Laboratories that incubate, digest and denature small samples need a heating block for our dry bath that holds 24 microcentrifuge tubes of 2.0 ml. It stands loose on the bath's heated floor and is exchanged for our other blocks. Staff run samples in duplicate and triplicate, so rows must be unbroken. They load by gloved hand or bench gripper, and must see which way round the block stands. The chamber leaves no room for fingers, so the bath's screw-in lifter moves the block.

It is a mid-priced accessory, selling 1,500 a year. We have a general instrument workshop and regular suppliers of castings, mouldings, sheet metal, machined parts and finishes.

| Subject | Target or limit |
|---|---|
| Tube | Body 10.8 mm, about 9 mm inside, round end; 39 to 40.6 mm long to top of rim; rim 13 mm |
| Tube spacing | 17 mm or more along the cap hinge; 1 mm or more between rims the other way |
| Grip | Rim top at least 8 mm above the block, for the gripper |
| Sample | Full 2.0 ml below the block's top |
| Chamber | 91.4 x 77.5 mm; total play at least 0.3 mm with the block at 150 °C |
| Height | 50.8 ± 0.5 mm, as our other blocks |
| Mass | At most 0.9 kg |
| Heat capacity | At least 600 J/K, for the controller |
| Evenness | Wells within 0.5 °C at 100 °C |
| Lifter | M5 x 0.8 tip, 8 mm long under a shoulder; 35 N pull; block hangs within 2° of level |
| Thermometer | Stem up to 7 mm; tip within 3 mm of the samples' bottom level |
| Cleaning | Mild soap, 70% ethanol, autoclave at 121 °C |

**Design reasoning**

**What the bath and the tubes already settle**

The chamber limits the plan, the other blocks fix the height, and the tube fixes the hole. The load is small: the block's own weight, or a 35 N pull if it sticks. The harder demands are heat and space. Twenty-four tubes must fit with room for fingers, and enough metal must remain to carry and store heat.

**1. One solid aluminium block**

The block is one piece of aluminium 6061-T6, with about 282 cm³ of metal left after drilling. At 2.70 g/cm³ that is 0.76 kg. Copper conducts better, but the same shape weighs 282 x 8.96 = 2.5 kg, far over the limit. Stainless steel is also over 2 kg and conducts about a tenth as well.

Heat capacity is 0.76 kg x 896 J/kg K = 680 J/K. This is why the base stays solid. A pocket taking 10 mm off the whole underside would remove 186 g and leave about 514 J/K, below the target.

**2. Outside size: room to grow, and no more**

The block is 90.2 x 76.5 x 50.8 mm. From 20 to 150 °C it grows 90.2 x 23.6e-6 x 130 = 0.28 mm in length and 0.23 mm in width. General tolerance ISO 2768-m allows another 0.3 mm. The tighter direction is the width: 77.5 - 76.5 - 0.3 - 0.23 = 0.47 mm of play, even if the chamber itself stays cold. Sides out of square eat into this, so they and the underside are milled in one set-up. But the general tolerance, class K, still allows 0.4 mm out of square, which would leave only 0.07 mm. The sides need their own squareness tolerance of 0.15 mm, which leaves 0.32 mm; it isn't in the model yet and must be added before release.

**3. Four rows of six**

Six columns run along the length and four rows across the width. Two other layouts are worth a look:

- **Six across the width.** Even with rims only 0.5 mm apart, this needs 5 x 13.5 + 11.1 = 78.6 mm, which is wider than the chamber.
- **Five by five with the centre left free for the lifter.** This fits and holds 24. But rows of five, and one broken row, split duplicates and triplicates.

Row pitch is 18 mm, 1 mm more than the hinges need, so the caps open along the width.

Column pitch is 15.2 mm, which leaves 2.2 mm between upright rims. Two wells out of place take 0.2 mm of that, and two seated tubes leaning towards each other in the largest bores take about 0.6 mm. Some 1.4 mm remains. A pitch of 14.8 mm would just give the required 1 mm; I spend the other 0.4 mm on gloved fingers.

The price is the wall at each end of the block: 45.1 - 38.0 - 5.55 = 1.55 mm, with only 0.45 mm of flat left between the chamfers at the top. Between columns there is 4.1 mm of metal, and between rows 6.9 mm.

**4. A well that lets go of a warm tube**

The bore is 11.1 mm, held to 11.05 to 11.25 mm after anodising. A cold tube has at least 0.25 mm of play on diameter. Polypropylene grows about 0.13 mm across at 100 °C, so the warm tube is still free. A wider bore would add air between metal and tube and slow the heating. A 0.5 mm chamfer opens the mouth to 12.1 mm and steers the tube in.

The bottom is a half sphere of 5.55 mm radius. A plain drill point would touch the tube's round end only on a ring; the half sphere follows it closely and can be swabbed clean.

**5. Well depth: the gripper against the full tube**

Two targets conflict here. The shortest tube, 39 mm, must stand 8 mm proud, so the well can be 31 mm deep at most. Less 0.3 mm of tolerance, that is 30.7 mm; I take 30.5 mm. Tubes then stand 8.5 to 10.1 mm proud.

A full 2.0 ml fills the tube to about 0.9 mm (wall) + 1.5 mm (round end) + 2000/63.6 mm = 33.8 mm above its tip. The top 3 mm or so of liquid is therefore above the block. About 1.8 ml lies wholly inside. I keep the grip, because a tube that cannot be picked up is a worse fault than a cooler top layer. No depth meets both targets: 33.8 + 8 = 41.8 mm, and even the longest tube has only 40.6 mm. One of them has to yield, and that is for the buyer to decide.

**6. Heat up from the floor**

Under the wells 20.3 mm of solid metal spreads heat sideways before it climbs between them. At 100 °C the top face loses about 10 W/m²K x 0.0069 m² x 75 K = 5 W. Carrying 5 W up through the base and the webs costs about 0.3 °C from bottom to top. All wells see nearly the same drop, so the difference between them should be smaller.

Only weight presses the block on the floor, so the underside is plain, flat within 0.05 mm and Ra 1.6. An air gap of 0.05 mm over the whole face would cost a little over 1 °C at that heat flow. It would shift all wells together, and the thermometer shows it.

**7. Lifter in the middle, thermometer beside it**

An even number of rows and columns leaves solid metal at the centre, and the lifter hole goes there. The thermometer well moves the centre of mass only 0.06 mm. Moving the lifter half a column pitch aside, 7.6 mm, would hang the block up to about 15° out of level, since the centre of mass is 28 mm below the top.

The M5 thread is cut directly in the aluminium, 10 mm deep for the 8 mm tip, so the shoulder lands on the top face. Half the thread cylinder, π x 5 x 8 / 2 = 63 mm², carries 35 N at 0.6 MPa. Finger tightening adds roughly 150 N, making about 3 MPa in all, against a shear strength of about 200 MPa. A steel insert would resist wear better, but this load does not call for one.

The thermometer well is 7.2 mm in diameter and 30.5 mm deep to its drill point. It stands 15.2 mm from the centre, amid four tube wells, with 2.6 mm of metal to each. Being off centre, it also shows which way round the block stands.

**8. Machined from bar, then anodised**

At 1,500 a year, in lots, milling from extruded flat bar suits the shape. Die casting would need a tool and draft in the wells. One degree over 30.5 mm opens the mouth by 1.06 mm, which is far too loose, so the wells would be machined anyway. Casting alloys also conduct less and anodise poorly.

Clear anodising protects the surface against soap, ethanol and steam. A belt-brushed grain under it gives an even look. Edges carry 0.6 mm chamfers.

**Making**

1. Saw the blank with about 2 mm to spare on each side, and extra height to grip in the vise.
2. First set-up: mill the underside, sides, upright chamfers and lower chamfers. Finish the heat face in one pass.
3. Turn over. Face the top, then cut all 26 holes and the upper chamfers in one clamping, so that their positions agree.
4. Drill the tube wells with the point 2.3 mm short of full depth, so the drill's cone stays inside the half sphere. Round the bottoms with a 10 mm ball mill.
5. Drill the lifter hole 4.2 mm in diameter and 15 mm deep to its point, which leaves room for the tap's lead. Tap M5.
6. Brush the top and sides, leaving the heat face as milled. Wash, anodise and seal. Rinse the blind holes well.
7. Gauge the outside, bores and thread, then pack.

**Assembly and bought parts**

There is nothing to assemble and no bought part. In use:

1. Screw in the lifter, lower the block to the chamber floor and unscrew the lifter.
2. Load the tubes with their hinges along the 18 mm pitch.
3. Stand the thermometer in its well.

**Check against the brief**

| Target | Verdict |
|---|---|
| 24 tubes, unbroken rows | Met: four rows of six |
| Hinge spacing 17 mm | Met: 18 mm |
| 1 mm between rims | Met: about 1.4 mm at worst |
| Rim 8 mm proud | Met: 8.2 mm at worst |
| Full 2.0 ml below the top | Missed by about 3 mm; about 1.8 ml is covered |
| Play 0.3 mm at 150 °C | Missed as toleranced: 0.47 mm on size, but 0.07 mm with sides 0.4 mm out of square; squareness of 0.15 mm to be specified and gauged |
| Height 50.8 ± 0.5 mm | Met: ± 0.3 mm |
| Mass 0.9 kg | Met: 0.76 kg |
| Heat capacity 600 J/K | Met: 680 J/K |
| Wells within 0.5 °C | To be tested |
| Lifter, 35 N | Met: about 3 MPa in the thread, tightening included, against about 200 MPa; wear to be tested |
| Hangs within 2° | Met: 0.13° nominal, under 1° with the hole 0.3 mm out each way |
| Thermometer | Met: 7.15 mm smallest bore; tip within 2 mm of the samples' bottom level |
| Soap, ethanol, autoclave | To be tested on the anodised finish |
| Shows which way round it stands | Met: thermometer well 15.2 mm off centre |
| Mid-priced | Not costed; machining and finishing to be priced at 1,500 a year before release |

**Trade-offs I accept**

- The 1.55 mm end walls are the parts most easily dented.
- Bleach and strong alkali attack the anodic film, so they are ruled out for cleaning.
- Rows and columns carry no marks, so the user counts from the thermometer well.

**A question for the buyer**

Can your laboratories work with at most 1.8 ml in a tube, or do you want deeper wells, the thermometer's included, that leave the shortest tube only about 5 mm proud for the gripper? The model that follows still has the 30.5 mm wells, so please choose before it is released.

design.py (build123d, millimetres) builds the pieces and their assembly, and ends with product, the parts list, where each made piece names the folder of its shop programs. Its other words: bodies: what moves as one, the first standing still; order: each copy with the way it comes from, and how far; yearly: how many are made in a year; spec: the ratings, loads, sizes and flows of such a product; tolerances: datums, sizes and fits that matter, by piece.

FILE: design.py
from math import radians, tan

from build123d import *


LENGTH, WIDTH, HEIGHT = 90.2, 76.5, 50.8
EDGE = 0.6  # chamfer on all twelve edges

COLUMNS, ROWS = 6, 4
COLUMN_PITCH, ROW_PITCH = 15.2, 18  # the caps' hinges lie along the wider pitch
WELL_D = 11.1  # standard hole for 2.0 ml microtubes (body 10.8), drilled
WELL_DEPTH = 30.5  # a tube of 39 to 40.6 stands 8.5 to 10.1 proud, for gloved fingers or a gripper
SEAT_R = WELL_D / 2  # the well's bottom follows the tube's round end
POINT_ANGLE = 118  # the two small holes end in the drill's cone
LEAD_IN = 0.5
BORE_LIMITS = [-0.05, 0.15]  # drilled wells after anodising, which closes them by 0.01

PROBE_D = 7.2  # thermometer well, for stems to 7
PROBE_AT = (COLUMN_PITCH, 0)  # amid four wells; off centre, so it shows which way the block stands
PROBE_DEPTH = WELL_DEPTH  # the bulb is level with the samples

LIFTER_AT = (0, 0)  # over the centre of mass
THREAD_D, THREAD_PITCH = 5, 0.8  # ISO metric M5, for the bath's block lifter
THREAD_MOUTH = 5.5
THREAD_DEPTH = 10
TAP_DRILL_D = THREAD_D - THREAD_PITCH
TAP_DRILL_DEPTH = 15  # to the point

WELL_MOUTH = WELL_D + 2 * LEAD_IN
PROBE_MOUTH = PROBE_D + 2 * LEAD_IN
WELL_A1 = (-(COLUMNS - 1) * COLUMN_PITCH / 2, (ROWS - 1) * ROW_PITCH / 2)  # rear left


def point_length(d):
    return d / 2 / tan(radians(POINT_ANGLE / 2))


def blind_hole(d, depth, mouth):
    """A drilled hole below z = 0, with a 90 degree countersink."""
    with BuildPart() as hole:
        with BuildSketch(Plane.XZ):
            Polygon((0, 0), (0, -depth), (d / 2, point_length(d) - depth),
                    (d / 2, (d - mouth) / 2), (mouth / 2, 0), align=None)
        revolve(axis=Axis.Z)
    return hole.part


def tube_well():
    """A round-bottomed well below z = 0, with a 90 degree countersink."""
    with BuildPart() as well:
        with BuildSketch(Plane.XZ):
            with BuildLine():
                seat = CenterArc((0, SEAT_R - WELL_DEPTH), SEAT_R, -90, 90)
                Polyline(seat @ 1, (WELL_D / 2, -LEAD_IN), (WELL_MOUTH / 2, 0), (0, 0), seat @ 0)
            make_face()
        revolve(axis=Axis.Z)
    return well.part


def make_block():
    well = tube_well()
    probe_well = blind_hole(PROBE_D, PROBE_DEPTH, PROBE_MOUTH)
    tap_drill = blind_hole(TAP_DRILL_D, TAP_DRILL_DEPTH, THREAD_MOUTH)
    with BuildPart() as block:
        with BuildSketch() as outline:
            Rectangle(LENGTH, WIDTH)
            chamfer(outline.vertices(), EDGE)
        extrude(amount=HEIGHT)
        levels = block.edges().group_by(Axis.Z)
        chamfer(levels[0] + levels[-1], EDGE)
        with Locations((0, 0, HEIGHT)):
            with GridLocations(COLUMN_PITCH, ROW_PITCH, COLUMNS, ROWS):
                add(well, mode=Mode.SUBTRACT)
            with Locations(PROBE_AT):
                add(probe_well, mode=Mode.SUBTRACT)
            with Locations(LIFTER_AT):
                add(tap_drill, mode=Mode.SUBTRACT)
                Hole(THREAD_D / 2, THREAD_DEPTH)
    return block.part


if __name__ == "__main__":
    assembly = Compound(children=[
        Location((0, 0, 0)) * make_block(),  # Block-1
    ])

LIFTER_TOP = [*LIFTER_AT, HEIGHT]
FRONT = [0, -WIDTH / 2, HEIGHT / 2]
GRAMS = 760
WEIGHT = round(GRAMS * 9.81 / 1000, 1)  # N
LIFT = 55  # clear of the bath's chamber
TURNS = 360 * 10  # the lifter's engagement, in degrees

product = {
    "name": "Dry bath block, 24 x 2.0 ml",
    "yearly": 1500,
    "pieces": {
        # clear anodised over a belt-brushed grain
        "Block": {"folder": "block", "material": "aluminium 6061-T6", "finish": "brushed aluminium",
                  "threads": [{"male": False, "d": THREAD_D, "pitch": THREAD_PITCH,
                               "from": LIFTER_TOP, "to": [*LIFTER_AT, HEIGHT - THREAD_DEPTH]}]},
    },
    "bodies": {"block": ["Block-1"]},
    "order": [{"put": ["Block-1"]}],
    "tolerances": {"Block": {
        "general": "ISO 2768-mK",
        "datums": [[0, 0, 0], FRONT, [-LENGTH / 2, 0, HEIGHT / 2]],
        "features": [
            *[{"at": [well.position.X, well.position.Y, HEIGHT - WELL_DEPTH / 2], "size": BORE_LIMITS, "position": 0.2}
              for well in GridLocations(COLUMN_PITCH, ROW_PITCH, COLUMNS, ROWS)],
            {"at": [*PROBE_AT, HEIGHT - PROBE_DEPTH / 2], "size": BORE_LIMITS},
            {"at": [0, 0, 0], "place": 0.025, "ra": 1.6},
        ]}},
    "spec": {
        "size": [LENGTH, WIDTH, HEIGHT],
        "grams": GRAMS,
        "mates": [["Block-1", "tube 2 hole"], ["Block-1", "M5"]],
        "wetted": [],  # only the tubes touch the samples
        "meets": ["water", "ethanol", "autoclave"],
        "range_c": [5, 150],
        "celsius": [5, 150],
        "loads": [{"on": "Block-1", "newtons": 35, "way": [0, 0, 1], "at": LIFTER_TOP}],
        "acts": [
            # only the cold block is taken in the hand, from the bench, by two opposite sides
            {"act": "lift", "mate": "bench", "from": 0, "to": LIFT, "grip": "Block-1", "at": FRONT,
             "by": ["weight"], "curve": [[0, WEIGHT], [LIFT, WEIGHT]], "source": "worked"},
            {"act": "screw lifter in", "mate": "M5 block lifter", "from": 0, "to": TURNS, "at": LIFTER_TOP,
             "hold": "Block-1", "by": ["thread friction", "the lifter's shoulder on the top face"],
             "curve": [[0, 10], [TURNS - 20, 10], [TURNS, 150]], "source": "estimated, finger tight"},
            # in and out of the bath the hand holds the knob of the bath's lifter, and the block hangs on the thread
            {"act": "lower into bath on lifter", "mate": "M5 block lifter", "from": LIFT, "to": 0, "at": LIFTER_TOP,
             "by": ["weight"], "curve": [[LIFT, -WEIGHT], [0, -WEIGHT]], "source": "worked"},
            {"act": "screw lifter out", "mate": "M5 block lifter", "from": TURNS, "to": 0, "at": LIFTER_TOP,
             "hold": "Block-1", "by": ["thread friction"],
             "curve": [[TURNS, 100], [TURNS - 20, 10], [0, 10]], "source": "estimated, finger tight"},
            {"act": "tube into hole", "mate": "tube 2", "from": WELL_DEPTH, "to": 0, "at": [*WELL_A1, HEIGHT],
             "hold": "Block-1", "by": ["weight", "the well's bottom"],
             "curve": [[WELL_DEPTH, -0.03], [0.5, -0.03], [0, 0.5]], "source": "estimated, a 3 g tube"},
            {"act": "thermometer into well", "mate": "thermometer", "from": PROBE_DEPTH, "to": 0,
             "at": [*PROBE_AT, HEIGHT], "hold": "Block-1", "by": ["weight", "the well's bottom"],
             "curve": [[PROBE_DEPTH, -0.3], [0.5, -0.3], [0, 0]], "source": "estimated, a 30 g stem"},
            {"act": "tube from hole", "mate": "tube 2", "from": 0, "to": WELL_DEPTH, "at": [*WELL_A1, HEIGHT],
             "hold": "Block-1", "by": ["weight", "rubbing on the well's wall"],
             "curve": [[0, 0.1], [2, 0.05], [WELL_DEPTH, 0.03]], "source": "estimated, a 3 g tube"},
            # with the lifter screwed in again
            {"act": "raise from bath on lifter", "mate": "M5 block lifter", "from": 0, "to": LIFT, "at": LIFTER_TOP,
             "by": ["weight"], "curve": [[0, WEIGHT], [LIFT, WEIGHT]], "source": "worked"},
        ],
    },
}
